Hi, the regional agency that equips public technical colleges is about to tender for small robot training cells, and the integrators who will bid need a gripper. I want us to offer an electric parallel two-finger gripper, fingers included, about 500 a year. Students crash these things, and the emergency stop cuts the 24 V many times a day. A held part has to stay held without power, and a teacher must be able to free it by hand. There's no space for a control box, so the electronics ride in the gripper. One cable brings 24 V (2 A at most), Modbus RTU on RS485, two inputs and two outputs.

The fingers open from 0 to 40 mm, each moving at 15 mm/s and pressing with 100 N. Payload is 1.5 kg. Each finger must stand static moments of 15.8 N m sideways and 9.6 N m along its travel, applied at the tip and taken about its guide. It should repeat within 0.05 mm. The grip centre should sit within 0.2 mm of the mounting centre, so that a swap needs no re-teaching. Keep it within 140 mm along the travel, 55 thick and 150 high with fingers, cable not counted, and under 1.4 kg. It's used indoors, 0 to 40 °C, IP20.

The cell's adapter plate bolts to the base or to either broad face: four M4 screws on 30 x 15 mm, reaching 5 mm in, and two 3 mm pins 30 mm apart on the pattern's long centre line, standing 3 mm proud. The lowest compliant price wins, so aim for €450 to build. We're set up like any automation-components firm: mills, lathes, grinding and an assembly room, with outside shops for mouldings, gears, sheet metal, castings, plating, extrusions, heat treatment, printing and circuit boards.

The designer's answer:

**What the gripper has to survive**

The moments at the fingertips size the structure. With tips 55.5 mm above the guide's races, 15.8 N m is 285 N sideways and 9.6 N m is 173 N along the travel. Payload is milder: 1.5 kg lifted at 1 g of acceleration needs friction of 1.5 x 19.6 / (2 x 100) = 0.15 at the fingers.

**Design decisions**

1. **Two rails side by side, one per jaw.** On one shared rail, two blocks strong enough in roll (39.9 long) plus 20 mm of travel each need 119.8 mm. The 140 mm limit leaves 117 after the cable gland and end walls. Short blocks would fit, but carry only 11.8 N m. So each jaw gets its own 9 mm rail, 90 long, with a long block under the finger and a short one behind. The blocks, a 0.2 gap and 21 mm of travel fill the rail exactly. The long block alone is rated for 19.6 N m in roll and 18.6 in pitch.

2. **Slides that pass over each other.** Both jaws use one L-shaped slide, the second turned half round. Its cross-head reaches over the other slide's arm, so the finger stands on ribs 26 mm apart. The wing is only 2.6 mm thick. Under 285 N at the tip the far rib carries 285 x 39 / 26 = 428 N. At 12 mm from the wing's root that is 5.1 N m. Half the sideways force, acting 6.8 mm above the wing's middle, adds 1.0. Together they put 6.1 N m on a 24 x 2.6 section, or 226 MPa. That wants tempered stainless 420, not aluminium. Milling it from solid would turn about nine tenths of the block into chips. At 1,000 a year, with the price target, it is investment-cast and only its working faces are milled.

3. **A screw that locks itself.** A rack and pinion is quicker but runs back when power fails, so it needs a brake, with its cost and room. A trapezoidal screw 8 x 1, right-handed on one half and left-handed on the other, moves both jaws and has a lead angle of 2.4°. It holds at any friction above 0.04. A slot in its end, reached through a 5.5 mm hole in the belt cover, lets a screwdriver free the part.

4. **Motor below the screw, with a belt.** In line, the screw's 83 mm between bracket faces, a 51.5 mm motor and two 4 mm covers make 142.5 mm, already too long. Beside the guides, 42.8 mm of blocks plus 28 mm of motor exceed 55. So the motor lies 23 mm under the screw. It is a 28 mm stepper, run in closed loop.
   - Screw torque for two jaws at 100 N: 200 x 0.001 / (2π x 0.25) = 0.13 N m.
   - Through 20:24 pulleys at 0.95 efficiency, the motor gives 0.11 N m of its 0.19 holding torque. 
   - 15 mm/s needs 900 rpm at the screw and 1,080 at the motor.

5. **Nuts that find the screw.** Each bronze nut has 0.2 mm of radial play in its steel carrier until its flange screws are tightened, through holes in the bearing plates. Tightening them therefore doesn't bend the screw. The carrier lies against a fin of the slide. If one finger takes the motor's whole 290 N peak, two 2.5 mm dowels each see 290 x 9.8 / 7.6 = 374 N upright and 145 N lengthwise. At right angles these make 400 N, or 82 MPa in shear.

6. **One fixed bearing, one floating.** In a centred grip the thrusts cancel inside the screw. When one finger presses alone, a preloaded angular-contact pair at the tail takes the thrust. The 695 at the pulley floats.

7. **Centring by a ground ring.** The nuts' threads start at any angle. Turning a nut by half a turn shifts its jaw 0.5 mm and the grip centre 0.25, so the error can be brought within 0.13. A spacer behind the fixed pair, nominally 1.4 mm, is ground to remove the rest.

8. **Housing as an extruded channel.** Its section of about 1,190 mm², 110 long, weighs 0.35 kg in aluminium before machining and 1.0 kg in steel, which the mass limit rules out. Only the upper part carries side threads, so only there is it 46 wide; below it is 38. The M4 holes go 6.55 deep into walls at least 8.2 thick, so none breaks through.

9. **A head that comes off anywhere.** The cover's four slots are longer than the ribs' whole travel, so once the fingers are off, it lifts away wherever the jaws stopped. End stops catch the slides 0.5 mm beyond the open position and hold the cover's screws.

10. **Electronics on the floor.** The 96 x 27 control board lies under the motor with 7.4 mm above it. A thermal pad takes the motor bridges' heat into the housing. A magnet on the motor's rear shaft faces an angle sensor. The 24 motor turns per stroke are counted after homing on the open stops, and the count is saved as the supply falls. Force is limited by motor current. No wire moves.

11. **Simple fingers.** Aluminium blades 38 wide and 5 thick see about 37 MPa at the root under 173 N. A polyurethane lining, 1 thick, is glued to each for grip. Half the difference in thickness between the two shifts the grip centre, so a gripper's pair is cut from one sheet and matched within 0.1, which leaves a shift of 0.05 at most. Two screws and two dowels make them quick to replace after a crash.

**How the pieces are made**

- Housing: extruded, sawn, milled, anodised.
- End covers, guide base, head cover, fingers, bearing plates: milled 6061, anodised. The base's rail seats and holes are cut in one set-up, so the rails stay parallel.
- End stops and nut carriers: milled stainless 303.
- Screw and spacers: turned 303. Journals and spacer faces are ground.
- Nuts: turned phosphor bronze. Magnet holder: turned brass.
- Bearing retainer: laser-cut 304, flat.
- Bought: rails and blocks, motor, bearings, belt and pulleys, gland, connectors, fasteners, and the fingers' linings, cut to order.

**Assembly and service**

1. Run the nuts, in their carriers, onto the screw. Grind the centring spacer and fit the bearings, plates and lock nut.
2. Screw this spindle under the guide base. Add rails, blocks and slides.
3. Pin the carriers to the fins, then tighten the nuts' flange screws.
4. Fit the screw's pulley, motor and belt. Tension the belt with a 30 N weight before the motor screws go in.
5. Fix the control board in the housing, lower the drive in, and fit the end stops.
6. Plug in the leads through the open end. Close the covers, then fit the head and the fingers, with their linings glued on.
7. Home, calibrate the force, and test holding without power.

For service, the head cover gives access to the guides and the end covers to the plugs and belt.

**Check against the brief**

- Stroke 0 to 40 mm: met. Each slide travels 20 mm from where the linings touch, and the open stops lie 0.5 mm further.
- 100 N a finger: to be tested. At a screw efficiency of 0.25 it takes 0.11 of the motor's 0.19 N m.
- 15 mm/s: to be tested; the motor's torque falls with speed.
- 1.5 kg: to be tested. It needs a friction of 0.15 with the part's centre between the fingers. A dropped part can hurt a student and the trade wants twice the grip, so 0.3; bare anodised aluminium on smooth metal gives only some 0.1 to 0.2. The aluminium, still 5 thick, is therefore set back behind a 1 mm polyurethane lining that covers the whole gripping face. The lining has yet to show a friction of 0.3 on the cell's parts, and its give must be tested against the 0.05 mm.
- 15.8 N m sideways: to be tested. The long block has a factor of 1.24, but the rail's screws are the weak spot. At the rail's foot, 17.2 N m over 4.5 mm is 3.8 kN. That is 1.27 kN a screw if three share it and 1.9 kN if only two do, against 1.67 kN of preload at 1 N m. With two the rail would lift at that torque, so these screws are of class 12.9 and tightened to 1.5 N m, which gives 1.5 / (0.2 x 0.003) = 2.5 kN; the base's aluminium threads have to be tested at that torque.
- 9.6 N m along the travel: met. The nut reacts below the guide, so the blocks see 173 x 78.8 mm = 13.6 N m, against 18.6 for the long one alone.
- Holding without power: to be tested, above all under vibration and over hours, as the lining creeps and the grip fades. The thread locks at any friction above 0.04.
- Hand release: met, but the gripper must home afterwards. At the friction behind the 0.25 efficiency, backing off 200 N takes 200 x 3.75 mm x tan(7.2° - 2.4°) = 0.06 N m at the screw, light work for a screwdriver.
- Crashes: not shown. Sideways, the long block alone reaches its 19.6 N m at 353 N on the tip, long before the 38 mm wide blade bends, so a crash can dent the guide first. A finger fixing that gives way between 285 and 353 N has to be worked out.
- Restart after an emergency stop: to be tested. The stored charge must last until the count is saved, and the memory's write cycles have to be reckoned for many stops a day.
- Repeatability 0.05 and centring 0.2 mm: to be tested on each unit, with its linings on.
- Size: met, 125 x 46 x 134.8 mm against 140 x 55 x 150. Mass: met, 1.26 kg against 1.4.
- Mounting: met on all three faces, with threads 5.5 deep for screws that reach 5, and pin holes 3.5 for pins 3 proud.
- Supply: 2 A fuse fitted; peak current to be tested.
- Signals: one eight-core cable has a core for each; Modbus to be tested.
- IP20: met, the widest opening is 6.8 mm and the probe is 12.5. The slots are unsealed, so dust can reach the guides; how often they need cleaning and grease is still to be settled.
- 0 to 40 °C: to be tested, motor heat above all.
- €450: not costed. Quotes for the parts and the assembly time must be added up before the offer. The single cast slide, the catalogue motor and guides, and the missing brake serve it.

design.py (build123d, millimetres) builds the pieces and their assembly, and ends with product, the parts list, where each made piece names the folder of its shop programs. Its other words: bodies: what moves as one, the first standing still; joins: how the copies of a body hold; joints: a tree, each at 0 in the pose drawn; couples: gears, screws, belts and cables; cables: drawn only; order: each copy with the way it comes from, and how far; show: about six seconds of the product at work; in_place: wound, tied or threaded where it sits; yearly: how many are made in a year; spec: the ratings, loads, sizes and flows of such a product; lead: screwed in along its way; drives: what moves each axis; tools: tool points with their payload; tolerances: datums, sizes and fits that matter, by piece. Part 1 of 2:

FILE: design.py
"""Electric parallel two-finger gripper, type 40 mm stroke, 100 N, 24 V.

A closed-loop stepper turns a left- and right-hand lead screw through a toothed belt. Each nut
moves a jaw slide on its own ball rail, and each slide carries a finger on two ribs that rise
through the head. X is the jaws' travel, Y the thickness, Z runs from the base to the fingers.
"""

import math

from build123d import *


# Threads, dowels and fits
PITCH = {2.5: 0.45, 3: 0.5, 4: 0.7, 5: 0.8, 12: 1.5}
CLEARANCE = {2.5: 2.9, 3: 3.4}
CAP_HEAD = {2.5: (4.5, 2.5, 2), 3: (5.5, 3, 2.5)}  # ISO 4762: head diameter and height, key
LOW_HEAD = (4.5, 1.5, 1.5)  # M3 with a small, low head
DOWEL_D, DOWEL_L = 3, 8  # ISO 2338
DOWEL_PRESS, DOWEL_SLIP = 2.98, 3.02
DOWEL_SHORT = 3.5  # a dowel's shorter end
DOWEL_LONG = DOWEL_L - DOWEL_SHORT
DOWEL_ROOM = DOWEL_LONG + 0.5  # a blind hole that takes the longer end
PIN_D, PIN_PRESS, PIN_SLIP = 2.5, 2.48, 2.52  # the thinner dowels, ISO 2338
LEAD_IN = 0.3

# Stroke
STROKE = 40
GAP = 37
JAW_X = GAP / 2
OVERTRAVEL = 0.5  # from each end of the stroke to the stop

# Housing: an extruded channel, with a cover let into each end
LENGTH, WIDTH, LOWER_WIDTH = 110, 46, 38
HOUSING_H = 73.5
STEP_Z, STEP_TOP_Z, STEP_R, FOOT_R = 38.5, 43, 4, 3
COVER_T, COVER_RIM, COVER_PLAY = 4, 0.9, 0.15
INNER_L = LENGTH - 2 * COVER_T
CHANNEL_W, FLOOR_T, CHANNEL_R = 29.2, 8.5, 1
LIP_GAP, LIP_Z, LIP_R = 25, 66, 0.5  # the lips take the upper cover screws
MOUTH_L, MOUTH_W, MOUTH_R, MOUTH_DEPTH = 90, 29.6, 4.5, 8  # lips cut back to let the drive in
HALF_CHANNEL = [(CHANNEL_W / 2, FLOOR_T, CHANNEL_R), (CHANNEL_W / 2, LIP_Z, LIP_R), (LIP_GAP / 2, LIP_Z, LIP_R),
                (LIP_GAP / 2, HOUSING_H, 0)]

# Mounting faces: four M4-6H, a 3 H7 hole and a 3 H7 x 5 slot.
# The group on the base repeats those on the broad faces
MOUNT_PITCH_X, MOUNT_PITCH_Z, MOUNT_Z = 30, 15, 61.5
MOUNT_THREAD, MOUNT_PIN_DEPTH, MOUNT_SLOT_L = 5.5, 3.5, 5

# End covers and cable gland
COVER_SCREW_Y, COVER_SCREW_INSET = 15, 4.2
COVER_SCREWS = [(s * COVER_SCREW_Y, z) for z in (COVER_SCREW_INSET, HOUSING_H - COVER_SCREW_INSET) for s in (-1, 1)]
COVER_BORE_D, COVER_BORE_DEPTH, COVER_THREAD = 4.8, 2.6, 5.5  # depths
BELT_POCKET_W, LOCK_POCKET_D, POCKET_DEPTH = 19, 10, 2.6  # room for the pulleys' hubs and the lock nut
RELEASE_HOLE_D = 5.5  # a screwdriver turns the lead screw through it when the power is off
GLAND_Z, GLAND_M, GLAND_THREAD_L = 29, 12, 5  # M12 x 1.5, thread
GLAND_AF, GLAND_L, GLAND_HEX_L, GLAND_NECK_L, GLAND_NOSE_R = 14, 15, 3, 4, 2.5
CABLE_D, CABLE_OUT = 6, 48

# Head: a guide base under a cover
BASE_T, HEAD_TOP_Z = 3.5, 92.3
SEAM_Z = HOUSING_H + BASE_T
HEAD_H = HEAD_TOP_Z - SEAM_Z
TOP_CHAMFER, SEAM_CHAMFER = 0.5, 0.3
HEAD_WALL, ROOF_T, HEAD_CORNER_R = 1.2, 1.5, 2.5
HEAD_INNER_W = WIDTH - 2 * HEAD_WALL
HEAD_SCREW_Y, HEAD_SCREW_Z, HEAD_BORE_D, HEAD_BORE_DEPTH = 13, 81, 4.8, 2.6  # depth
SLOT_FROM, SLOT_TO, SLOT_W, SLOT_R = 2, 46, 6.8, 1.6  # the cover lifts off wherever the jaws stand
PILOT_H, PILOT_PLAY = 1, 0.1  # the cover's end walls stand on the base's deck, between its two rims
DECK_T, RIM_H = BASE_T - PILOT_H, PILOT_H - PILOT_PLAY
RIM_TOP = DECK_T + RIM_H
DECK_Z = HOUSING_H + DECK_T
PILOT_W = HEAD_INNER_W - 2 * PILOT_PLAY
KEEL_L, KEEL_W, KEEL_T, KEEL_R = 101.4, 28.8, 4.5, 3  # the base's thick middle
KEEL_WIDE_L, KEEL_END_W = 82, 16  # it narrows between the housing's lips
KEEL_Z = HOUSING_H - KEEL_T
SEAT_L, SEAT_DEPTH, SEAT_R = 93, 1.5, 1.5  # rail seat
FIN_SLOT_L, FIN_SLOT_W = 69, 4
BASE_SCREW_X, BASE_SCREW_Y, BASE_THREAD = 48, 18.6, 6.5
BASE_SCREWS = [(i * BASE_SCREW_X, j * BASE_SCREW_Y) for i in (-1, 1) for j in (-1, 1)]
BASE_DOWELS = [(-30, 19), (30, 19)]  # both on one side, so the drive goes in one way only
BASE_DOWEL_DEPTH = DOWEL_L - DECK_T + 0.2  # they end under the deck

# Ball guides: an MGN9 rail for each jaw, with a long MGN9H block under the finger and a short MGN9C behind it.
# Their static ratings are 19.6 and 11.8 N m in roll, 18.6 and 7.4 in pitch: the long one alone bears the rated moments
RAIL_Y, RAIL_L, RAIL_W, RAIL_H = 11.4, 90, 9, 6.5
RAIL_HOLES = [20 * k for k in range(-2, 3)]
RAIL_HOLE_D, RAIL_BORE_D, RAIL_BORE_DEPTH, RACE_Z, RACE_R = 3.5, 6, 3.5, 4.8, 0.8
BLOCK_W, BLOCK_H, BLOCK_LIFT, BLOCK_PITCH_Y, BLOCK_THREAD = 20, 10, 2, 15, 3.5
FRONT_BLOCK, REAR_BLOCK = (39.9, 29.9, 16), (28.9, 18.9, 10)  # length, length of the steel body, pitch of the threads
FRONT_BLOCK_X = (RAIL_L - STROKE - FRONT_BLOCK[0]) / 2 - OVERTRAVEL  # at the stops, the blocks end with the rail
REAR_BLOCK_X = (REAR_BLOCK[0] - RAIL_L) / 2 + OVERTRAVEL
RAIL_Z = DECK_Z - SEAT_DEPTH
SLIDE_Z = RAIL_Z + BLOCK_H
SEAT_W = 2 * RAIL_Y + RAIL_W

# Jaw slide; x is measured outward from the gripping face, z from the blocks' tops
RIB_FROM, RIB_L, RIB_W, RIB_Y, RIB_R, RIB_PROUD = 5, 20, 6, 13, 1, 3.5
RIB_TO = RIB_FROM + RIB_L
FINGER_Z = HEAD_TOP_Z + RIB_PROUD
RUN_GAP, ROOF_GAP = 0.4, 0.5  # to the other jaw, and to the head's roof
ARM_FROM, ARM_T, ARM_OUT_Y, ARM_IN_Y, ARM_R = -39, 2.8, 21.3, 1.5, 1.6
WEB_Y, WEB_R = 17, 2.5  # a web along the arm's outer edge stiffens it
CROSS_FROM = 1
CROSS_TOP = HEAD_TOP_Z - ROOF_T - ROOF_GAP - SLIDE_Z
BLOCK_SCREW_L, BLOCK_HOLE_D, BLOCK_BORE_D = 4, 3.2, 4.8
BLOCK_BORE_Z = ARM_T - LOW_HEAD[1]
JAW_SCREW_X, JAW_PIN_X, JAW_HOLE_Y, JAW_THREAD = 11, 18, 12.5, 6  # finger seat: M3 and 3 H7, 7 apart
# Its fin hangs between the two rows of blocks; one face is the shoulder for its own block and the seat for the nut carrier
FIN_L, FIN_DROP, FIN_ROOT_DROP, FIN_R = 12, 21.4, 5, 2.5
FIN_FACE_Y = BLOCK_W / 2 - RAIL_Y
FIN_BACK_Y = -FIN_FACE_Y - RUN_GAP
FIN_TO = CROSS_FROM + FIN_L
FIN_SCREW_X, FIN_PIN_PITCH, FIN_HOLES_Z = CROSS_FROM + FIN_L / 2, 7.6, 65.8  # two dowels take the drive force in shear, either way
FIN_PINS_X = [FIN_SCREW_X - FIN_PIN_PITCH / 2, FIN_SCREW_X + FIN_PIN_PITCH / 2]

# End stops
STOP_X = RIB_TO + STROKE / 2 + OVERTRAVEL
STOP_END_PLAY, STOP_SIDE_PLAY, STOP_H, STOP_W, STOP_LUG_T = 0.1, 0.3, 12, 31, 4
STOP_DOWEL_X, STOP_DOWEL_Y = 48.6, 6
STOP_T = INNER_L / 2 - STOP_END_PLAY - STOP_X
STOP_L = HEAD_INNER_W - 2 * STOP_SIDE_PLAY

# Finger
BLADE_W, BLADE_T, BLADE_H, BLADE_CORNER_R, BLADE_BACK_R = 38, 5, 39, 6, 3
LINING_T = 1  # polyurethane for grip; the aluminium stands back behind it
BLADE_BACK_X = LINING_T + BLADE_T
FINGER_FOOT_W, FINGER_FOOT_T, FINGER_ROOT_R = 32, 6, 1
FINGER_BORE_D, FINGER_BORE_DEPTH = 5.7, 3.1

# Lead screw and nuts: trapezoidal thread 8 x 1, lead angle 2.4 degrees, so it locks itself at any friction above 0.04.
# It runs in plain lithium grease NLGI 2, without MoS2 or PTFE
SCREW_Z, SCREW_D, SCREW_LEAD, SCREW_ROOT_D = 56, 8, 1, 6.7
NUT_BORE_D, NUT_ROOT_D, NUT_MOUTH = 7, 8.3, 1
FLANK, GROOVE_TIP = 15, 0.32
NECK_D, NECK_SLOPE, THREAD_FROM, THREAD_TO = 6.6, 30, 1, 33.6
NECK_RUN = (SCREW_D - NECK_D) / 2 / math.tan(math.radians(NECK_SLOPE))
JOURNAL_D, SHAFT_END_X, TAIL_END_X, FLAT_DEPTH, FLAT_L = 5, 53, 52.7, 0.5, 5
RELIEF_D, RELIEF_W = 4.8, 0.6  # lets the grinding wheel run out at each shoulder
RELEASE_SLOT_W, RELEASE_SLOT_DEPTH = 1, 1.2  # for a screwdriver
CENTRE_D = 2  # 60 degree centres, between which the journals are ground
CENTRE_DEPTH = CENTRE_D / 2 / math.tan(math.radians(30))
LOCK_AF, LOCK_T, LOCK_COLLAR_D, LOCK_COLLAR_H = 8, 4.7, 7.5, 1.5  # ISO 7040 M5, with a nylon insert; 1 N m over its running torque
TAIL_CHAMFER = 0.5  # starts its thread
NUT_L, NUT_D, NUT_PILOT_L, NUT_FLANGE_D, NUT_FLANGE_T, NUT_FLATS, NUT_SCREW_Y = 11.5, 11, 5, 25, 3, 13, 10
NUT_X = JAW_X + CROSS_FROM

# Nut carrier; z is measured from the screw's axis. The two eyes meet at the closed stop
EYE_FROM, EYE_TO = OVERTRAVEL, CROSS_FROM + NUT_PILOT_L
EYE_T = EYE_TO - EYE_FROM
EYE_W, EYE_D, EYE_DROP, EYE_TOP_Z = 26, 11.4, 7.5, 6.8
CHEEK_T, CHEEK_TOP = 6, 12.5
CHEEK_HOLES_Z = FIN_HOLES_Z - SCREW_Z

# Drive bracket and tail block; z runs outward along the screw from the inner face
BEARING_D, BEARING_W, INNER_RING_D, OUTER_RING_BORE = 13, 4, 7.6, 8.1  # 695, its rings without the balls
PAIR_W = 2 * BEARING_W  # the fixed bearing, an angular-contact pair of the same diameters, is drawn as one
BRACKET_X, BRACKET_T, BRACKET_W, BRACKET_R, BRACKET_BORE_D = 34, 6, 28, 2, 10.6
BRACKET_TOP = KEEL_Z - SCREW_Z
BRACKET_SCREW_Y, BRACKET_THREAD, BRACKET_HEAD_D, BRACKET_HEAD_DEPTH = 3.7, 5.3, 5.8, 2  # the heads lie open between the rails
BRACKET_DOWEL_Y, BRACKET_DOWEL_INSET = 9, 3
ACCESS_D = 4.8  # the nuts' flange screws and their driver pass through
TAIL_T, TAIL_W, TAIL_DROP = 9, 27, 9.5
FLOAT_SEAT_DEPTH, FLOAT_PLAY = 5.2, 0.5
DRIVE_BEARING_X = BRACKET_X + BRACKET_T - FLOAT_SEAT_DEPTH + FLOAT_PLAY
FIXED_SEAT_DEPTH = PAIR_W - 0.4  # the narrowest pair still stands 0.1 proud, so the retainer clamps it; 0.1 N m a screw
TAIL_BEARING_X = BRACKET_X + TAIL_T - FIXED_SEAT_DEPTH
TAIL_JOURNAL_X = TAIL_BEARING_X + PAIR_W + 0.2  # the lock nut's thread runs out from here, inside the spacer
RETAINER_L, RETAINER_W, RETAINER_T, RETAINER_R, RETAINER_HOLE_D, RETAINER_THREAD = 24, 21, 3, 4, 3, 5.5
RETAINER_SCREWS = [(i * 8, j * 6.5) for i in (-1, 1) for j in (-1, 1)]
SPACER_D, SPACER_BORE, SPACER_T = 7.5, 5.03, 1.5
# The nuts' threads start at any angle. Half turns of a nut bring the middle between the jaws within 0.13 of the body's;
# the centring spacer shifts the screw by the rest. It is ground, within 0.3 of this size, to a reading on the loose screw and nuts
CENTRING_T = 1.4
TAIL_SHOULDER_X = TAIL_BEARING_X - CENTRING_T
BRACKET_SCREWS = [(x, s * BRACKET_SCREW_Y) for x in (BRACKET_X + BRACKET_T / 2, -BRACKET_X - TAIL_T / 2) for s in (-1, 1)]
BRACKET_DOWELS = [(i * (BRACKET_X + BRACKET_DOWEL_INSET), s * BRACKET_DOWEL_Y) for i in (1, -1) for s in (-1, 1)]

# Motor (NEMA 11) and belt (GT2, 90 long)
MOTOR_Z, MOTOR_W, MOTOR_L, MOTOR_BELL_L, MOTOR_HOLE_PITCH, MOTOR_THREAD = 33, 28, 51.5, 8, 23, 3.5
MOTOR_PILOT_D, MOTOR_PILOT_H, ROTOR_D, ROTOR_L, REAR_SHAFT_L = 22, 2, 16, 35, 4
MOTOR_DROP = SCREW_Z - MOTOR_Z
MOTOR_HOLES = [(i * MOTOR_HOLE_PITCH / 2, j * MOTOR_HOLE_PITCH / 2) for i in (-1, 1) for j in (-1, 1)]
MOTOR_PLATE_T, MOTOR_PLATE_H, MOTOR_ADJUST, MOTOR_PILOT_PLAY = 3.4, 30, 0.6, 0.2
MOTOR_REAR_X = BRACKET_X - MOTOR_L
PULLEY_FLANGE_T, PULLEY_FACE = 0.7, 6.6
PULLEY_HUB_D, PULLEY_GROOVE_R = 13, 0.55
# Teeth, outside and flange diameter; the screw's pulley has no flanges, so the belt slides onto it
MOTOR_PULLEY, SCREW_PULLEY = (20, 12.22, 16), (24, 14.77, PULLEY_HUB_D)
PULLEY_X = DRIVE_BEARING_X + BEARING_W + SPACER_T
PULLEY_L = SHAFT_END_X - PULLEY_X
SET_SCREW_L, SET_SCREW_AT = 4, 10.1
BELT_W, BELT_T = 6, 0.65

# Encoder
MAGNET_D, MAGNET_T = 6, 2.5
HOLDER_D, HOLDER_GRIP, HOLDER_WEB, HOLDER_HOLE_D, GLUE_GAP = 9, 3.5, 0.5, 4, 0.05
HOLDER_X = MOTOR_REAR_X - REAR_SHAFT_L + HOLDER_GRIP
STANDOFF_L, STANDOFF_AF, STANDOFF_STUD_L, STANDOFF_THREAD, ENCODER_SCREW_Y = 10, 4.5, 4, 6, 9.5
ENCODER_W, ENCODER_DOWN, ENCODER_UP, ENCODER_SOCKET_UP, ENCODER_HOLE_D = 26, 8.5, 10.5, 6.5, 2.7
ENCODER_X = MOTOR_REAR_X - STANDOFF_L

# Control board: it is set on two dowels before the drive goes in, and screwed from below
BOARD_L, BOARD_W, BOARD_T, BOARD_R, BOARD_HOLE_D = 96, 27, 1.6, 1, 3.7
BOARD_HOLES = [(x, y) for x in (-26, 44) for y in (-10, 10)]
BOARD_DOWELS, BOARD_DOWEL_HOLE_D, BOARD_DOWEL_L, BOARD_DOWEL_Z = [(-9, 11.2), (45.6, 4.6)], 2.7, 12, 0.5
BOARD_LIFT, BOARD_SPACER_D, SPIGOT_D, SPIGOT_H = 1.5, 5.1, 3.5, 1.4  # surface-mount spacer, threaded M2.5
BOARD_SCREW_L = 8
BOARD_SCREW_Z = FLOOR_T + BOARD_LIFT + SPIGOT_H - BOARD_SCREW_L
BOARD_Z = FLOOR_T + BOARD_LIFT
BRIDGES_X, BRIDGES_Y = (12, 33), -8
PAD_L, PAD_W, PAD_T = 30, 10, 2  # thermal pad under both bridges, squeezed to the board's lift
# Sockets and plugs (JST PH and GH): poles, pitch, socket length, width and height, height with the plug
SUPPLY_PLUG, MOTOR_PLUG, ENCODER_PLUG = (8, 2, 20, 5, 6.6, 8.6), (4, 2, 12, 5, 6.6, 8.6), (6, 1.25, 10.7, 4.2, 4.2, 7.3)
SUPPLY_SOCKET_AT, MOTOR_SOCKET_AT, ENCODER_SOCKET_AT = (-35.5, 0), (-44.5, -6), (-44.5, 7)
PLUG_WALL, PLUG_PLAY, LATCH_W, LATCH_H, LATCH_BARB = 0.6, 0.05, 2, 1, 0.35

ON_BASE = (Align.CENTER, Align.CENTER, Align.MIN)
BELOW = (Align.CENTER, Align.CENTER, Align.MAX)
UP, DOWN, RIGHT, LEFT, BACK, FRONT = (0, 0, 1), (0, 0, -1), (1, 0, 0), (-1, 0, 0), (0, 1, 0), (0, -1, 0)


def mirrored(half):
    """A whole outline from its right half, which runs from the bottom up."""
    return [*half, *((-x, y, r) for x, y, r in reversed(half))]


def housing_outline(inset=0, top=HOUSING_H):
    """The housing's end view, drawn in by inset at its sides and bottom."""
    rise = inset * math.tan(math.atan2((WIDTH - LOWER_WIDTH) / 2, STEP_TOP_Z - STEP_Z) / 2)
    lower, upper = LOWER_WIDTH / 2 - inset, WIDTH / 2 - inset
    return mirrored([(lower, inset, FOOT_R - inset), (lower, STEP_Z + rise, STEP_R + inset),
                     (upper, STEP_TOP_Z + rise, STEP_R - inset), (upper, top, 0)])


COVER_OUTLINE = housing_outline(COVER_RIM + COVER_PLAY, HOUSING_H - COVER_PLAY)


def rounded(corners):
    """A face through corners (x, y, radius), anticlockwise."""
    with BuildSketch() as sketch:
        Polygon(*[(x, y) for x, y, _ in corners], align=None)
        for x, y, radius in corners:
            if radius:
                fillet(sketch.vertices().sort_by_distance((x, y, 0))[0], radius)
    return sketch.sketch


def across(x, y, z, way):
    """A plane across the screw's direction, its normal to the right (1) or left (-1) and its y up."""
    return Plane((x, y, z), x_dir=(0, way, 0), z_dir=(way, 0, 0))


def from_below(places, z=0):
    """Planes that look down, for holes in an underside."""
    return [Plane((x, y, z), x_dir=RIGHT, z_dir=DOWN) for x, y in places]


def block(x0, x1, y0, y1, z0, z1, mode=Mode.ADD):
    with Locations((x0, y0, z0)):
        Box(x1 - x0, y1 - y0, z1 - z0, align=Align.MIN, mode=mode)


def hole(d, depth, lead=0):
    """A hole down from each current location, with a 45 degree lead-in."""
    Cylinder(d / 2, depth, align=BELOW, mode=Mode.SUBTRACT)
    if lead:
        Cone(d / 2, d / 2 + lead, lead, align=BELOW, mode=Mode.SUBTRACT)


def drilled_depth(size, thread_depth):
    """The tap drill goes one and a half pitches past the thread."""
    return thread_depth + 1.5 * PITCH[size]


def tapped(size, depth):
    """A blind thread at each current location."""
    hole(size, depth)
    hole(size - PITCH[size], drilled_depth(size, depth))


def reamed(d, depth):
    """A blind dowel hole at each current location."""
    hole(d, depth, LEAD_IN)


def thread_turn(root_d, crest_d, left):
    """One turn of a trapezoidal groove from z = 0, cut from crest_d to root_d."""
    depth = (crest_d - root_d) / 2 * 1.1
    wide = GROOVE_TIP / 2 + abs(depth) * math.tan(math.radians(FLANK))
    root, mouth = root_d / 2, root_d / 2 + depth
    with BuildPart() as turn:
        with BuildLine():
            path = Helix(SCREW_LEAD, SCREW_LEAD, root, lefthand=left)
        with BuildSketch(Plane.XZ):
            with BuildLine():
                Polyline((root, -GROOVE_TIP / 2), (mouth, -wide), (mouth, wide), (root, GROOVE_TIP / 2), close=True)
            make_face()
        sweep(path=path, is_frenet=True)
    return turn.part


# ---------------------------------------------------------------- made pieces


def make_housing():
    with BuildPart() as housing:
        with BuildSketch(Plane.YZ):
            add(rounded(housing_outline()))
            add(rounded(mirrored(HALF_CHANNEL)), mode=Mode.SUBTRACT)
        extrude(amount=LENGTH / 2, both=True)
        with BuildSketch(Plane.XY.offset(HOUSING_H)):
            RectangleRounded(MOUTH_L, MOUTH_W, MOUTH_R)
        extrude(amount=-MOUTH_DEPTH, mode=Mode.SUBTRACT)
        with Locations(Plane.XY.offset(HOUSING_H)):
            with Locations(*BASE_SCREWS):
                tapped(3, BASE_THREAD)
            with Locations(*BASE_DOWELS):
                reamed(DOWEL_PRESS, BASE_DOWEL_DEPTH)
        for way in (-1, 1):
            seat = across(way * INNER_L / 2, 0, 0, way)
            extrude(seat * rounded(housing_outline(COVER_RIM)), COVER_T, mode=Mode.SUBTRACT)
            with Locations(seat), Locations(*COVER_SCREWS):
                tapped(2.5, COVER_THREAD)
        for origin, normal in (((0, -WIDTH / 2, MOUNT_Z), FRONT), ((0, WIDTH / 2, MOUNT_Z), BACK), ((0, 0, 0), DOWN)):
            face = Plane(origin, x_dir=RIGHT, z_dir=normal)
            with Locations(face):
                with GridLocations(MOUNT_PITCH_X, MOUNT_PITCH_Z, 2, 2):
                    tapped(4, MOUNT_THREAD)
                with Locations((-MOUNT_PITCH_X / 2, 0)):
                    reamed(DOWEL_D, MOUNT_PIN_DEPTH)
            with BuildSketch(face), Locations((MOUNT_PITCH_X / 2, 0)):
                SlotOverall(MOUNT_SLOT_L, DOWEL_D)
            extrude(amount=-MOUNT_PIN_DEPTH, mode=Mode.SUBTRACT)
        with Locations(*from_below(BOARD_HOLES)):
            hole(CLEARANCE[2.5], FLOOR_T)
            hole(COVER_BORE_D, BOARD_SCREW_Z)
        with Locations(*from_below(BOARD_DOWELS)):
            reamed(PIN_PRESS, FLOOR_T)
    return housing.part


def end_cover():
    """What both end covers share; z = 0 lies on the housing."""
    with BuildPart() as cover:
        extrude(rounded(COVER_OUTLINE), COVER_T)
        chamfer(cover.edges().group_by(Axis.Z)[0], LEAD_IN)
        with Locations(Plane.XY.offset(COVER_T)), Locations(*COVER_SCREWS):
            hole(CLEARANCE[2.5], COVER_T)
            hole(COVER_BORE_D, COVER_BORE_DEPTH)
    return cover.part


def make_gland_cover():
    with BuildPart() as cover:
        add(end_cover())
        with Locations((0, GLAND_Z, COVER_T)):
            hole(GLAND_M, COVER_T)
        with Locations(*from_below([(0, SCREW_Z)])):
            hole(LOCK_POCKET_D, POCKET_DEPTH)
    return cover.part


def make_belt_cover():
    with BuildPart() as cover:
        add(end_cover())
        with BuildSketch(), Locations((0, (SCREW_Z + MOTOR_Z) / 2)):
            SlotCenterToCenter(MOTOR_DROP, BELT_POCKET_W, rotation=90)
        extrude(amount=POCKET_DEPTH, mode=Mode.SUBTRACT)
        with Locations((0, SCREW_Z, COVER_T)):
            hole(RELEASE_HOLE_D, COVER_T, LEAD_IN)
    return cover.part


KEEL_OUTLINE = mirrored([(KEEL_WIDE_L / 2, -KEEL_W / 2, KEEL_R), (KEEL_L / 2, -KEEL_END_W / 2, KEEL_R),
                         (KEEL_L / 2, KEEL_END_W / 2, KEEL_R), (KEEL_WIDE_L / 2, KEEL_W / 2, KEEL_R)])
RAIL_SCREWS = [(s * x, -s * RAIL_Y) for s in (1, -1) for x in RAIL_HOLES]
SEAT_T = RAIL_Z - KEEL_Z


def make_guide_base():
    """z = 0 lies on the housing."""
    with BuildPart() as base:
        Box(LENGTH, WIDTH, RIM_TOP, align=ON_BASE)
        chamfer(base.edges().filter_by(Axis.X).group_by(Axis.Z)[-1], SEAM_CHAMFER)
        with Locations((0, 0, DECK_T)):
            Box(LENGTH, HEAD_INNER_W, RIM_H, align=ON_BASE, mode=Mode.SUBTRACT)
        extrude(rounded(KEEL_OUTLINE), -KEEL_T)
        chamfer(base.edges().group_by(Axis.Z)[0], LEAD_IN)
        with BuildSketch(Plane.XY.offset(DECK_T)):
            RectangleRounded(SEAT_L, SEAT_W, SEAT_R)
        extrude(amount=-SEAT_DEPTH, mode=Mode.SUBTRACT)
        seat = Plane.XY.offset(DECK_T - SEAT_DEPTH)
        with BuildSketch(seat):
            SlotOverall(FIN_SLOT_L, FIN_SLOT_W)
        extrude(amount=-SEAT_T, mode=Mode.SUBTRACT)
        with Locations(seat):
            with Locations(*RAIL_SCREWS):
                hole(3, SEAT_T)
            with Locations(*BRACKET_SCREWS):
                hole(CLEARANCE[3], SEAT_T)
                hole(BRACKET_HEAD_D, BRACKET_HEAD_DEPTH)
        with Locations(*from_below(BRACKET_DOWELS, -KEEL_T)):
            reamed(DOWEL_SLIP, SEAT_T)
        with Locations(*from_below(BASE_DOWELS)):
            reamed(DOWEL_SLIP, DECK_T)
        with Locations(Plane.XY.offset(DECK_T)):
            with Locations(*BASE_SCREWS):
                hole(CLEARANCE[3], DECK_T)
            with GridLocations(2 * STOP_DOWEL_X, 2 * STOP_DOWEL_Y, 2, 2):
                reamed(PIN_SLIP, DECK_T + KEEL_T)
    return base.part


def make_head_cover():
    """z = 0 is the seam over the guide base's rims."""
    with BuildPart() as head:
        Box(LENGTH, WIDTH, HEAD_H, align=ON_BASE)
        chamfer(head.edges().filter_by(Axis.X).group_by(Axis.Z)[-1], TOP_CHAMFER)
        chamfer(head.edges().filter_by(Axis.X).group_by(Axis.Z)[0], SEAM_CHAMFER)
        with GridLocations(LENGTH - COVER_T, 0, 2, 1):
            Box(COVER_T, PILOT_W, PILOT_H, align=BELOW)
        chamfer(head.edges().group_by(Axis.Z)[0].sort_by(Axis.X)[1:-1], LEAD_IN)
        with BuildSketch():
            RectangleRounded(INNER_L, HEAD_INNER_W, HEAD_CORNER_R)
        extrude(amount=HEAD_H - ROOF_T, mode=Mode.SUBTRACT)
        with BuildSketch(Plane.XY.offset(HEAD_H)), GridLocations(SLOT_FROM + SLOT_TO, 2 * RIB_Y, 2, 2):
            RectangleRounded(SLOT_TO - SLOT_FROM, SLOT_W, SLOT_R)
        extrude(amount=-ROOF_T, mode=Mode.SUBTRACT)
        for way in (-1, 1):
            with Locations(across(way * LENGTH / 2, 0, HEAD_SCREW_Z - SEAM_Z, way)), GridLocations(2 * HEAD_SCREW_Y, 0, 2, 1):
                hole(CLEARANCE[2.5], COVER_T)
                hole(HEAD_BORE_D, HEAD_BORE_DEPTH)
    return head.part


STOP_OUTLINE = [(0, -STOP_L / 2, 0), (STOP_T, -STOP_L / 2, HEAD_CORNER_R), (STOP_T, STOP_L / 2, HEAD_CORNER_R),
                (0, STOP_L / 2, 0)]
STOP_PINS = [(STOP_DOWEL_X - STOP_X, s * STOP_DOWEL_Y) for s in (-1, 1)]


def make_end_stop():
    """x = 0 is the face that a slide meets; the head cover is screwed to the other."""
    with BuildPart() as stop:
        extrude(rounded(STOP_OUTLINE), STOP_LUG_T)
        block(0, STOP_T, -STOP_W / 2, STOP_W / 2, STOP_LUG_T, STOP_H)
        with Locations((BASE_SCREW_X - STOP_X, 0, STOP_LUG_T)), GridLocations(0, 2 * BASE_SCREW_Y, 1, 2):
            hole(CLEARANCE[3], STOP_LUG_T)
        with Locations(*from_below(STOP_PINS)):
            reamed(PIN_PRESS, DOWEL_ROOM)
        with Locations(across(STOP_T, 0, HEAD_SCREW_Z - DECK_Z, 1)), GridLocations(2 * HEAD_SCREW_Y, 0, 2, 1):
            hole(2.5, STOP_T)
    return stop.part


def block_holes(kind, x=0, y=0):
    return [(x + i * kind[2] / 2, y + j * BLOCK_PITCH_Y / 2) for j in (-1, 1) for i in (-1, 1)]


CROSS_Y = RIB_Y + RIB_W / 2
RIB_TOP = FINGER_Z - SLIDE_Z
WING_Z = ARM_T + RUN_GAP
ARM_OUTLINE = [(ARM_FROM, -ARM_OUT_Y, 0), (RIB_TO, -ARM_OUT_Y, 0), (RIB_TO, FIN_BACK_Y, 0), (CROSS_FROM, FIN_BACK_Y, 0),
               (CROSS_FROM, -ARM_IN_Y, ARM_R), (ARM_FROM, -ARM_IN_Y, 0)]
CROSS_OUTLINE = [(ARM_FROM, -ARM_OUT_Y, 0), (RIB_TO, -ARM_OUT_Y, 0), (RIB_TO, CROSS_Y, 0), (CROSS_FROM, CROSS_Y, 0),
                 (CROSS_FROM, -WEB_Y, WEB_R), (ARM_FROM, -WEB_Y, 0)]
FIN_OUTLINE = [(CROSS_FROM, -FIN_DROP, 0), (FIN_TO, -FIN_DROP, 0), (FIN_TO, -FIN_ROOT_DROP, FIN_R), (RIB_TO, -FIN_ROOT_DROP, 0),
               (RIB_TO, 0, 0), (CROSS_FROM, 0, 0)]
BLOCK_SCREWS = block_holes(FRONT_BLOCK, FRONT_BLOCK_X, -RAIL_Y) + block_holes(REAR_BLOCK, REAR_BLOCK_X, -RAIL_Y)
# The seats of their heads open toward the arm's edges, but for the one in the middle of the cross-head
NOTCH_RUN = 3
CLOSED_SEATS = [(x, y) for x, y in BLOCK_SCREWS if x > CROSS_FROM and y > -RAIL_Y]
NOTCHES = [(x, y + math.copysign(NOTCH_RUN / 2, y + RAIL_Y)) for x, y in BLOCK_SCREWS if (x, y) not in CLOSED_SEATS]


def make_jaw_slide():
    """An arm on two ball blocks, a cross-head whose wing passes over the other slide's arm, and a fin down to the nut."""
    with BuildPart() as slide:
        extrude(rounded(ARM_OUTLINE), ARM_T)
        with BuildSketch(Plane.XY.offset(ARM_T)):
            add(rounded(CROSS_OUTLINE))
        extrude(amount=CROSS_TOP - ARM_T)
        block(CROSS_FROM, RIB_TO, FIN_BACK_Y, CROSS_Y, ARM_T, WING_Z, Mode.SUBTRACT)
        with BuildSketch(Plane.XZ.offset(-FIN_BACK_Y)):
            add(rounded(FIN_OUTLINE))
        extrude(amount=FIN_BACK_Y - FIN_FACE_Y)
        with BuildSketch(Plane.XY.offset(CROSS_TOP)), Locations((RIB_FROM + RIB_L / 2, 0)):
            with GridLocations(0, 2 * RIB_Y, 1, 2):
                RectangleRounded(RIB_L, RIB_W, RIB_R)
        extrude(amount=RIB_TOP - CROSS_TOP)
        with BuildSketch(Plane.XY.offset(CROSS_TOP)):
            with Locations(*NOTCHES):
                SlotCenterToCenter(NOTCH_RUN, BLOCK_BORE_D, rotation=90)
            with Locations(*CLOSED_SEATS):
                Circle(BLOCK_BORE_D / 2)
        extrude(amount=BLOCK_BORE_Z - CROSS_TOP, mode=Mode.SUBTRACT)
        with Locations(Plane.XY.offset(BLOCK_BORE_Z)), Locations(*BLOCK_SCREWS):
            hole(BLOCK_HOLE_D, BLOCK_BORE_Z)
        with Locations(Plane((FIN_SCREW_X, FIN_BACK_Y, FIN_HOLES_Z - SLIDE_Z), x_dir=RIGHT, z_dir=BACK)):
            hole(CLEARANCE[3], FIN_BACK_Y - FIN_FACE_Y)
            with GridLocations(FIN_PIN_PITCH, 0, 2, 1):
                reamed(PIN_SLIP, FIN_BACK_Y - FIN_FACE_Y)
        with Locations(Plane.XY.offset(RIB_TOP)), GridLocations(0, 2 * JAW_HOLE_Y, 1, 2):
            with Locations((JAW_SCREW_X, 0)):
                tapped(3, JAW_THREAD)
            with Locations((JAW_PIN_X, 0)):
                reamed(DOWEL_SLIP, DOWEL_ROOM)
    return slide.part


BLADE_OUTLINE = mirrored([(BLADE_W / 2, 0, 0), (BLADE_W / 2, BLADE_H, BLADE_CORNER_R)])


def make_finger():
    """x = 0 is the gripping face, which is the lining's."""
    with BuildPart() as finger:
        with BuildSketch(Plane.YZ.offset(LINING_T)):
            add(rounded(BLADE_OUTLINE))
        extrude(amount=BLADE_T)
        fillet(finger.faces().sort_by(Axis.X)[-1].edges().sort_by(Axis.Z)[1:], BLADE_BACK_R)
        with BuildSketch(Plane.XZ):
            add(rounded([(LINING_T, 0, 0), (RIB_TO, 0, 0), (RIB_TO, FINGER_FOOT_T, 0), (BLADE_BACK_X, FINGER_FOOT_T, FINGER_ROOT_R),
                         (BLADE_BACK_X, 2 * FINGER_FOOT_T, 0), (LINING_T, 2 * FINGER_FOOT_T, 0)]))
        extrude(amount=FINGER_FOOT_W / 2, both=True)
        with Locations((JAW_SCREW_X, 0, FINGER_FOOT_T)), GridLocations(0, 2 * JAW_HOLE_Y, 1, 2):
            hole(CLEARANCE[3], FINGER_FOOT_T)
            hole(FINGER_BORE_D, FINGER_BORE_DEPTH)
        with Locations(Plane((JAW_PIN_X, 0, 0), x_dir=RIGHT, z_dir=DOWN)), GridLocations(0, 2 * JAW_HOLE_Y, 1, 2):
            reamed(DOWEL_PRESS, DOWEL_SHORT)
    return finger.part


def make_nut_carrier():
    """An eye for the nut, with a cheek that lies against the slide's fin."""
    with BuildPart() as carrier:
        block(EYE_FROM, EYE_TO, -EYE_W / 2, EYE_W / 2, -EYE_DROP, EYE_TOP_Z)
        block(EYE_FROM, FIN_TO, FIN_FACE_Y - CHEEK_T, FIN_FACE_Y, EYE_TOP_Z, CHEEK_TOP)
        with Locations(across(EYE_TO, 0, 0, 1)):
            hole(EYE_D, EYE_T, LEAD_IN)
            with GridLocations(2 * NUT_SCREW_Y, 0, 2, 1):
                hole(2.5, EYE_T)
        with Locations(Plane((FIN_SCREW_X, FIN_FACE_Y, CHEEK_HOLES_Z), x_dir=RIGHT, z_dir=BACK)):
            hole(3, CHEEK_T)
            with GridLocations(FIN_PIN_PITCH, 0, 2, 1):
                reamed(PIN_PRESS, CHEEK_T)
    return carrier.part


def plate_outline(width, drop):
    return mirrored([(width / 2, -drop, BRACKET_R), (width / 2, BRACKET_TOP, 0)])


BRACKET_OUTLINE = plate_outline(BRACKET_W, MOTOR_DROP + MOTOR_PLATE_H / 2)
TAIL_OUTLINE = plate_outline(TAIL_W, TAIL_DROP)


def bearing_plate(outline, thickness, seat_depth):
    """What the drive bracket and the tail block share: a bearing seat, two access holes, and threads and dowel holes on top."""
    with BuildPart() as plate:
        extrude(rounded(outline), thickness)
        with Locations((0, 0, thickness)):
            hole(BRACKET_BORE_D, thickness)
            hole(BEARING_D, seat_depth, LEAD_IN)
            with GridLocations(2 * NUT_SCREW_Y, 0, 2, 1):
                hole(ACCESS_D, thickness)
        with Locations(Plane((0, BRACKET_TOP, thickness / 2), x_dir=RIGHT, z_dir=BACK)), GridLocations(2 * BRACKET_SCREW_Y, 0, 2, 1):
            tapped(3, BRACKET_THREAD)
        with Locations(Plane((0, BRACKET_TOP, BRACKET_DOWEL_INSET), x_dir=RIGHT, z_dir=BACK)), GridLocations(2 * BRACKET_DOWEL_Y, 0, 2, 1):
            reamed(DOWEL_PRESS, DOWEL_SHORT)
    return plate.part


def make_drive_bracket():
    """Holds the floating bearing, and the motor in slots that tension the belt."""
    with BuildPart() as bracket:
        add(bearing_plate(BRACKET_OUTLINE, BRACKET_T, FLOAT_SEAT_DEPTH))
        with BuildSketch(), Locations((0, -MOTOR_DROP)):
            SlotCenterToCenter(2 * MOTOR_ADJUST, MOTOR_PILOT_D + MOTOR_PILOT_PLAY, rotation=90)
        extrude(amount=BRACKET_T, mode=Mode.SUBTRACT)
        chamfer(bracket.faces().sort_by(Axis.Z)[0].inner_wires().sort_by(SortBy.LENGTH)[-1].edges(), LEAD_IN)
        with Locations((0, -MOTOR_DROP, MOTOR_PLATE_T)):
            Box(BRACKET_W, MOTOR_PLATE_H, BRACKET_T, align=ON_BASE, mode=Mode.SUBTRACT)
        with BuildSketch(), Locations((0, -MOTOR_DROP)), Locations(*MOTOR_HOLES):
            SlotCenterToCenter(2 * MOTOR_ADJUST, CLEARANCE[2.5], rotation=90)
        extrude(amount=MOTOR_PLATE_T, mode=Mode.SUBTRACT)
    return bracket.part


def make_tail_block():
    """Holds the fixed bearing."""
    with BuildPart() as tail:
        add(bearing_plate(TAIL_OUTLINE, TAIL_T, FIXED_SEAT_DEPTH))
        with Locations(Plane.XY.offset(TAIL_T)), Locations(*RETAINER_SCREWS):
            tapped(2.5, RETAINER_THREAD)
    return tail.part


ACCESS_FROM = NUT_SCREW_Y - ACCESS_D / 2
RETAINER_OUTLINE = mirrored([(RETAINER_L / 2, -RETAINER_W / 2, RETAINER_R), (RETAINER_L / 2, -ACCESS_D / 2, 1), (ACCESS_FROM, -ACCESS_D / 2, 2),
                             (ACCESS_FROM, ACCESS_D / 2, 2), (RETAINER_L / 2, ACCESS_D / 2, 1), (RETAINER_L / 2, RETAINER_W / 2, RETAINER_R)])


def make_bearing_retainer():
    """Its two notches leave the tail block's access holes open."""
    with BuildPart() as retainer:
        with BuildSketch():
            add(rounded(RETAINER_OUTLINE))
            Circle(BRACKET_BORE_D / 2, mode=Mode.SUBTRACT)
            with Locations(*RETAINER_SCREWS):
                Circle(RETAINER_HOLE_D / 2, mode=Mode.SUBTRACT)
        extrude(amount=RETAINER_T)
    return retainer.part


def ring(d, bore, height):
    with BuildPart() as part:
        with BuildSketch():
            Circle(d / 2)
            Circle(bore / 2, mode=Mode.SUBTRACT)
        extrude(amount=height)
    return part.part


def spacer_ring(thickness):
    """The lead-in at z = 0 goes onto the screw first."""
    with BuildPart() as spacer:
        Cylinder(SPACER_D / 2, thickness, align=ON_BASE)
        with Locations(*from_below([(0, 0)])):
            reamed(SPACER_BORE, thickness)
    return spacer.part


def make_bearing_spacer():
    return spacer_ring(SPACER_T)


def make_centring_spacer():
    return spacer_ring(CENTRING_T)


def screw_half(shoulder, end, lead):
    """(diameter, distance from the middle) along one half of the lead screw."""
    return [(NECK_D, THREAD_FROM), (SCREW_D, THREAD_FROM + NECK_RUN), (SCREW_D, THREAD_TO - NECK_RUN), (NECK_D, THREAD_TO),
            (NECK_D, shoulder), (RELIEF_D, shoulder), (RELIEF_D, shoulder + RELIEF_W), (JOURNAL_D, shoulder + RELIEF_W),
            (JOURNAL_D, end - lead), (JOURNAL_D - 2 * lead, end), (CENTRE_D, end), (0, end - CENTRE_DEPTH)]


def make_lead_screw():
    """Along z: right-handed on the pulley's side (+z), left-handed on the tail's."""
    drive = [(d / 2, z) for d, z in screw_half(DRIVE_BEARING_X, SHAFT_END_X, LEAD_IN)]
    tail = [(d / 2, -z) for d, z in screw_half(TAIL_SHOULDER_X, TAIL_END_X, TAIL_CHAMFER)]
    turns = range(math.ceil(THREAD_TO / SCREW_LEAD))
    with BuildPart() as screw:
        with BuildSketch(Plane.XZ):
            Polygon(*reversed(tail), *drive, align=None)
        revolve(axis=Axis.Z)
        block(JOURNAL_D / 2 - FLAT_DEPTH, JOURNAL_D, -JOURNAL_D, JOURNAL_D, SHAFT_END_X - FLAT_L, SHAFT_END_X, Mode.SUBTRACT)
        with Locations((0, 0, SHAFT_END_X)):
            Box(RELEASE_SLOT_W, JOURNAL_D, RELEASE_SLOT_DEPTH, align=BELOW, mode=Mode.SUBTRACT)
        right, left = thread_turn(SCREW_ROOT_D, SCREW_D, False), thread_turn(SCREW_ROOT_D, SCREW_D, True)
        for k in turns:
            with Locations((0, 0, k * SCREW_LEAD)):
                add(right, mode=Mode.SUBTRACT)
            with Locations((0, 0, -(k + 1) * SCREW_LEAD)):
                add(left, mode=Mode.SUBTRACT)
    return screw.part


def nut_phase(left):
    """Where a nut's groove crosses its +x side, so that it sits on the screw's thread."""
    return ((0 if left else SCREW_LEAD / 2) - NUT_X) % SCREW_LEAD


def lead_nut(left):
    """z runs outward from the end that sits in the carrier."""
    with BuildPart() as nut:
        with BuildSketch(Plane.XY.offset(NUT_PILOT_L)):
            Circle(NUT_FLANGE_D / 2)
            Rectangle(NUT_FLANGE_D + 1, NUT_FLATS, mode=Mode.INTERSECT)
            with GridLocations(2 * NUT_SCREW_Y, 0, 2, 1):
                Circle(CLEARANCE[2.5] / 2, mode=Mode.SUBTRACT)
        extrude(amount=NUT_FLANGE_T)
        Cylinder(NUT_D / 2, NUT_L, align=ON_BASE)
        ends = nut.edges().group_by(Axis.Z)
        chamfer(ends[0] + ends[-1], LEAD_IN)
        with Locations(Plane.XY.offset(NUT_L), Plane((0, 0, 0), z_dir=DOWN)):
            hole(NUT_BORE_D, NUT_L, NUT_MOUTH)
        groove = thread_turn(NUT_ROOT_D, NUT_BORE_D, left)
        for k in range(-2, math.ceil(NUT_L / SCREW_LEAD) + 1):
            with Locations((0, 0, nut_phase(left) + k * SCREW_LEAD)):
                add(groove, mode=Mode.SUBTRACT)
    return nut.part


def make_right_hand_nut():
    return lead_nut(False)


def make_left_hand_nut():
    return lead_nut(True)


HOLDER_L = HOLDER_GRIP + HOLDER_WEB + MAGNET_T


def make_magnet_holder():
    """Brass keeps the magnet off the motor's steel shaft; z = 0 faces the motor."""
    with BuildPart() as holder:
        Cylinder(HOLDER_D / 2, HOLDER_L, align=ON_BASE)
        with Locations((0, 0, HOLDER_L)):
            hole(HOLDER_HOLE_D, HOLDER_L)
            hole(MAGNET_D + GLUE_GAP, MAGNET_T, LEAD_IN)
        with Locations(Plane((0, 0, 0), z_dir=DOWN)):
            hole(JOURNAL_D + GLUE_GAP, HOLDER_GRIP, LEAD_IN)
    return holder.part


BOARD_OUTLINE = mirrored([(BOARD_L / 2, -BOARD_W / 2, BOARD_R), (BOARD_L / 2, BOARD_W / 2, BOARD_R)])
ENCODER_OUTLINE = mirrored([(ENCODER_W / 2, -ENCODER_DOWN, BOARD_R), (ENCODER_W / 2, ENCODER_UP, BOARD_R)])
ENCODER_HOLES = [(-ENCODER_SCREW_Y, 0), (ENCODER_SCREW_Y, 0)]


def bare_board(outline, holes, hole_d):
    with BuildPart() as board:
        extrude(rounded(outline), BOARD_T)
        with Locations(Plane.XY.offset(BOARD_T)), Locations(*holes):
            hole(hole_d, BOARD_T)
    return board.part


def make_control_board():
    with BuildPart() as board:
        add(bare_board(BOARD_OUTLINE, BOARD_HOLES, BOARD_HOLE_D))
        with Locations(Plane.XY.offset(BOARD_T)), Locations(*BOARD_DOWELS):
            hole(BOARD_DOWEL_HOLE_D, BOARD_T)
    return board.part


def make_encoder_board():
    """The sensor sits on the underside, on the motor's axis."""
    return bare_board(ENCODER_OUTLINE, ENCODER_HOLES, ENCODER_HOLE_D)


# ---------------------------------------------------------------- bought parts


def hexagon(across_flats, rotation=0):
    with BuildSketch() as sketch:
        RegularPolygon(across_flats / 2, 6, major_radius=False, rotation=rotation)
    return sketch.sketch


def make_cap_screw(size, length, head=None):
    head_d, head_h, key = head or CAP_HEAD[size]
    with BuildPart() as screw:
        Cylinder(size / 2, length, align=BELOW)
        chamfer(screw.edges().sort_by(Axis.Z)[0], 0.12 * size)
        Cylinder(head_d / 2, head_h, align=ON_BASE)
        chamfer(screw.edges().sort_by(Axis.Z)[-1], 0.08 * size)
        extrude(Pos(0, 0, head_h) * hexagon(key), -0.55 * size, mode=Mode.SUBTRACT)
    return screw.part


def make_set_screw():
    with BuildPart() as screw:
        Cylinder(1.5, SET_SCREW_L, align=BELOW)
        chamfer(screw.edges().sort_by(Axis.Z)[0], 0.36)
        extrude(hexagon(1.5), -1.5, mode=Mode.SUBTRACT)
    return screw.part


def make_dowel(d, length):
    with BuildPart() as pin:
        Cylinder(d / 2, length, align=ON_BASE)
        chamfer(pin.edges().filter_by(GeomType.CIRCLE), d / 10)
    return pin.part


def make_lock_nut():
    with BuildPart() as nut:
        Cylinder(LOCK_AF / 2 + 0.65, LOCK_T, align=ON_BASE)
        chamfer(nut.edges().filter_by(GeomType.CIRCLE), 0.65)
        extrude(hexagon(LOCK_AF), LOCK_T, mode=Mode.INTERSECT)
        Cylinder(LOCK_COLLAR_D / 2, LOCK_T + LOCK_COLLAR_H, align=ON_BASE)
        chamfer(nut.edges().sort_by(Axis.Z)[-1], 0.55)
        Cylinder(JOURNAL_D / 2, LOCK_T + LOCK_COLLAR_H, align=ON_BASE, mode=Mode.SUBTRACT)
    return nut.part


def make_standoff():
    with BuildPart() as standoff:
        extrude(hexagon(STANDOFF_AF), STANDOFF_L)
        Cylinder(1.25, STANDOFF_STUD_L, align=BELOW)
        with Locations((0, 0, STANDOFF_L)):
            hole(2.5, STANDOFF_THREAD)
    return standoff.part


def make_board_spacer():
    with BuildPart() as spacer:
        Cylinder(BOARD_SPACER_D / 2, BOARD_LIFT, align=ON_BASE)
        Cylinder(SPIGOT_D / 2, BOARD_LIFT + SPIGOT_H, align=ON_BASE)
        Cylinder(1.25, BOARD_LIFT + SPIGOT_H, align=ON_BASE, mode=Mode.SUBTRACT)
    return spacer.part


def rail_section(play):
    """The rail with its two races, grown by play."""
    with BuildSketch() as sketch:
        Rectangle(RAIL_W + 2 * play, RAIL_H + 4 * play, align=(Align.CENTER, Align.MIN))
        with Locations((-RAIL_W / 2, RACE_Z), (RAIL_W / 2, RACE_Z)):
            Circle(RACE_R - play / 5, mode=Mode.SUBTRACT)
    return sketch.sketch


def make_guide_rail():
    with BuildPart() as rail:
        extrude(Plane.YZ * rail_section(0), RAIL_L / 2, both=True)
        with Locations(*[(x, 0, RAIL_H) for x in RAIL_HOLES]):
            hole(RAIL_HOLE_D, RAIL_H)
            hole(RAIL_BORE_D, RAIL_BORE_DEPTH)
    return rail.part


def make_guide_block(kind):
    """z = 0 is the rail's foot; the balls are drawn as two ridges"""
    length, steel_l, _ = kind
    with BuildPart() as carriage:
        with Locations((0, 0, BLOCK_LIFT)):
            Box(steel_l, BLOCK_W, BLOCK_H - BLOCK_LIFT, align=ON_BASE)
            Box(length, BLOCK_W - 0.4, BLOCK_H - BLOCK_LIFT - 0.2, align=ON_BASE)
        extrude(Plane.YZ * rail_section(0.05), length, both=True, mode=Mode.SUBTRACT)
        with Locations(Plane.XY.offset(BLOCK_H)), Locations(*block_holes(kind)):
            hole(3, BLOCK_THREAD)
    return carriage.part

def make_motor_stator():
    """z = 0 is the front face."""
    with BuildPart() as stator:
        with BuildSketch() as bell:
            Rectangle(MOTOR_W, MOTOR_W)
            chamfer(bell.vertices(), 1.5)
        extrude(amount=-MOTOR_L)
        with BuildSketch(Plane.XY.offset(-MOTOR_BELL_L)):
            Rectangle(MOTOR_W, MOTOR_W)
            Rectangle(MOTOR_W + 6, MOTOR_W + 6, rotation=45, mode=Mode.SUBTRACT)
        extrude(amount=2 * MOTOR_BELL_L - MOTOR_L, mode=Mode.SUBTRACT)
        Cylinder(MOTOR_PILOT_D / 2, MOTOR_PILOT_H, align=ON_BASE)
        with Locations((0, 0, -MOTOR_L / 2)):
            Cylinder(ROTOR_D / 2 + 0.1, ROTOR_L + 0.2, mode=Mode.SUBTRACT)
            Cylinder(JOURNAL_D / 2 + 0.02, 2 * MOTOR_L, mode=Mode.SUBTRACT)
        with Locations(*MOTOR_HOLES):
            hole(2.5, MOTOR_THREAD)
        with Locations(Plane((0, 0, -MOTOR_L), x_dir=RIGHT, z_dir=DOWN)), Locations(*ENCODER_HOLES):
            hole(2.5, STANDOFF_STUD_L + 1)
    return stator.part


def make_motor_rotor():
    shaft_l = SHAFT_END_X - BRACKET_X
    with BuildPart() as rotor:
        with Locations((0, 0, shaft_l)):
            Cylinder(JOURNAL_D / 2, shaft_l + MOTOR_L + REAR_SHAFT_L, align=BELOW)
        chamfer(rotor.edges().filter_by(GeomType.CIRCLE), LEAD_IN)
        with Locations((0, 0, -MOTOR_L / 2)):
            Cylinder(ROTOR_D / 2, ROTOR_L)
        block(JOURNAL_D / 2 - FLAT_DEPTH, JOURNAL_D, -JOURNAL_D, JOURNAL_D, shaft_l - FLAT_L, shaft_l, Mode.SUBTRACT)
    return rotor.part


def make_pulley(kind):
    teeth, outside_d, flange_d = kind
    with BuildPart() as pulley:
        with BuildSketch(Plane.XY.offset(PULLEY_FLANGE_T)):
            Circle(outside_d / 2)
            with PolarLocations(outside_d / 2 - 0.2, teeth):
                Circle(PULLEY_GROOVE_R, mode=Mode.SUBTRACT)
        extrude(amount=PULLEY_FACE)
        with Locations((0, 0, 0), (0, 0, PULLEY_FLANGE_T + PULLEY_FACE)):
            Cylinder(flange_d / 2, PULLEY_FLANGE_T, align=ON_BASE)
        with Locations((0, 0, PULLEY_L)):
            Cylinder(PULLEY_HUB_D / 2, PULLEY_L - PULLEY_FACE - 2 * PULLEY_FLANGE_T, align=BELOW)
        with Locations(*from_below([(0, 0)])):
            hole(JOURNAL_D + 0.02, PULLEY_L, LEAD_IN)
        with Locations(across(PULLEY_HUB_D / 2, 0, SET_SCREW_AT, 1)):
            hole(3, PULLEY_HUB_D / 2)
    return pulley.part


def belt_loop(out):
    """The outline round both pulleys, grown by out; the motor's lies at the origin."""
    small, large = MOTOR_PULLEY[1] / 2 + out, SCREW_PULLEY[1] / 2 + out
    lean = math.asin((large - small) / MOTOR_DROP)
    side = [(r * math.cos(lean), y - r * math.sin(lean)) for r, y in ((small, 0), (large, MOTOR_DROP))]
    with BuildSketch() as loop:
        Circle(small)
        with Locations((0, MOTOR_DROP)):
            Circle(large)
        Polygon(*side, *((-x, y) for x, y in reversed(side)), align=None)
    return loop.sketch


def make_belt():
    """The belt's corded back, without its teeth"""
    with BuildPart() as belt:
        extrude(belt_loop(BELT_T), BELT_W / 2, both=True)
        extrude(belt_loop(0), BELT_W / 2, both=True, mode=Mode.SUBTRACT)
    return belt.part


def make_magnet():
    with BuildPart() as magnet:
        Cylinder(MAGNET_D / 2, MAGNET_T, align=ON_BASE)
        chamfer(magnet.edges().filter_by(GeomType.CIRCLE), 0.15)
    return magnet.part


def make_thermal_pad():
    with BuildPart() as pad:
        Box(PAD_L, PAD_W, PAD_T, align=ON_BASE)
    return pad.part


def make_lining():
    """x = 0 is the gripping face; the other is glued to the finger."""
    with BuildPart() as lining:
        with BuildSketch(Plane.YZ):
            add(rounded(BLADE_OUTLINE))
        extrude(amount=LINING_T)
    return lining.part


def make_cable_gland():
    """z = 0 bears on the cover; the cap nut squeezes a rubber insert onto the cable."""
    nut_z = GLAND_HEX_L + GLAND_NECK_L
    with BuildPart() as gland:
        with Locations((0, 0, nut_z)):
            Cylinder(GLAND_AF / 2 - 0.1, GLAND_L - nut_z, align=ON_BASE)
        fillet(gland.edges().sort_by(Axis.Z)[-1], GLAND_NOSE_R)
        with Locations((0, 0, -GLAND_THREAD_L)):
            Cylinder(GLAND_M / 2, GLAND_THREAD_L + nut_z, align=ON_BASE)
        for z in (0, nut_z):
            with BuildPart(Plane.XY.offset(z)) as flats:
                Cylinder(GLAND_AF / 2 + 1, GLAND_HEX_L, align=ON_BASE)
                chamfer(flats.edges().filter_by(GeomType.CIRCLE), 0.6, 0.6)
                extrude(Pos(0, 0, z) * hexagon(GLAND_AF, 30), GLAND_HEX_L, mode=Mode.INTERSECT)
        with Locations((0, 0, GLAND_L)):
            hole(CABLE_D, GLAND_L + GLAND_THREAD_L)
    return gland.part


def make_socket(kind):
    """A shrouded header with a key slot in one wall and a window for the plug's latch in the other."""
    _, _, length, width, height, _ = kind
    with BuildPart() as socket:
        Box(length, width, height, align=ON_BASE)
        with Locations((0, 0, 2 * PLUG_WALL)):
            Box(length - 2 * PLUG_WALL, width - 2 * PLUG_WALL, height, align=ON_BASE, mode=Mode.SUBTRACT)
        block(-LATCH_W / 2, LATCH_W / 2, 0, width, 2 * PLUG_WALL, height, Mode.SUBTRACT)
        block(-LATCH_W / 2, LATCH_W / 2, -width, 0, height - 2 * LATCH_H, height - LATCH_H, Mode.SUBTRACT)
    return socket.part


def make_plug(kind):
    _, _, length, width, height, top = kind
    half_l, half_w = length / 2 - PLUG_WALL - PLUG_PLAY, width / 2 - PLUG_WALL - PLUG_PLAY
    catch_z, half_key = height - LATCH_H - PLUG_PLAY, LATCH_W / 2 - PLUG_PLAY
    with BuildPart() as plug:
        block(-half_l, half_l, -half_w, half_w, 2 * PLUG_WALL, top)
        block(-length / 2, length / 2, -half_w, half_w, top - LATCH_H, top)
        block(-half_key, half_key, 0, width / 2, 2 * PLUG_WALL, top)
        with BuildSketch(Plane.YZ):
            Polygon((-half_w, catch_z - 0.8), (-half_w, catch_z), (-half_w - PLUG_PLAY - LATCH_BARB, catch_z), align=None)
        extrude(amount=half_key, both=True)
    return plug.part


# ---------------------------------------------------------------- places


def on_axis(x, z, way=1, y=0):
    return across(x, y, z, way).location


def at(x, y, z):
    return Location((x, y, z))


HALF_TURN = Rotation(0, 0, 180)
JAWS = [at(JAW_X, 0, 0), HALF_TURN * at(JAW_X, 0, 0)]  # right, left
ENDS = [at(0, 0, 0), HALF_TURN]
SIDES = (-1, 1)
BOARD_TOP = BOARD_Z + BOARD_T
SUPPLY_PLACE, MOTOR_PLACE, SENSOR_PLACE = (at(x, y, BOARD_TOP) * Rotation(0, 0, 90)
                                           for x, y in (SUPPLY_SOCKET_AT, MOTOR_SOCKET_AT, ENCODER_SOCKET_AT))
ENCODER_PLACE = on_axis(ENCODER_X - BOARD_T, MOTOR_Z + ENCODER_SOCKET_UP, -1) * HALF_TURN

if __name__ == "__main__":
    slide, finger, lining, carrier, end_stop = make_jaw_slide(), make_finger(), make_lining(), make_nut_carrier(), make_end_stop()
    rail, front_block, rear_block = make_guide_rail(), make_guide_block(FRONT_BLOCK), make_guide_block(REAR_BLOCK)
    dowel, pin, board_dowel = make_dowel(DOWEL_D, DOWEL_L), make_dowel(PIN_D, DOWEL_L), make_dowel(PIN_D, BOARD_DOWEL_L)
    spacer, set_screw, standoff = make_bearing_spacer(), make_set_screw(), make_standoff()
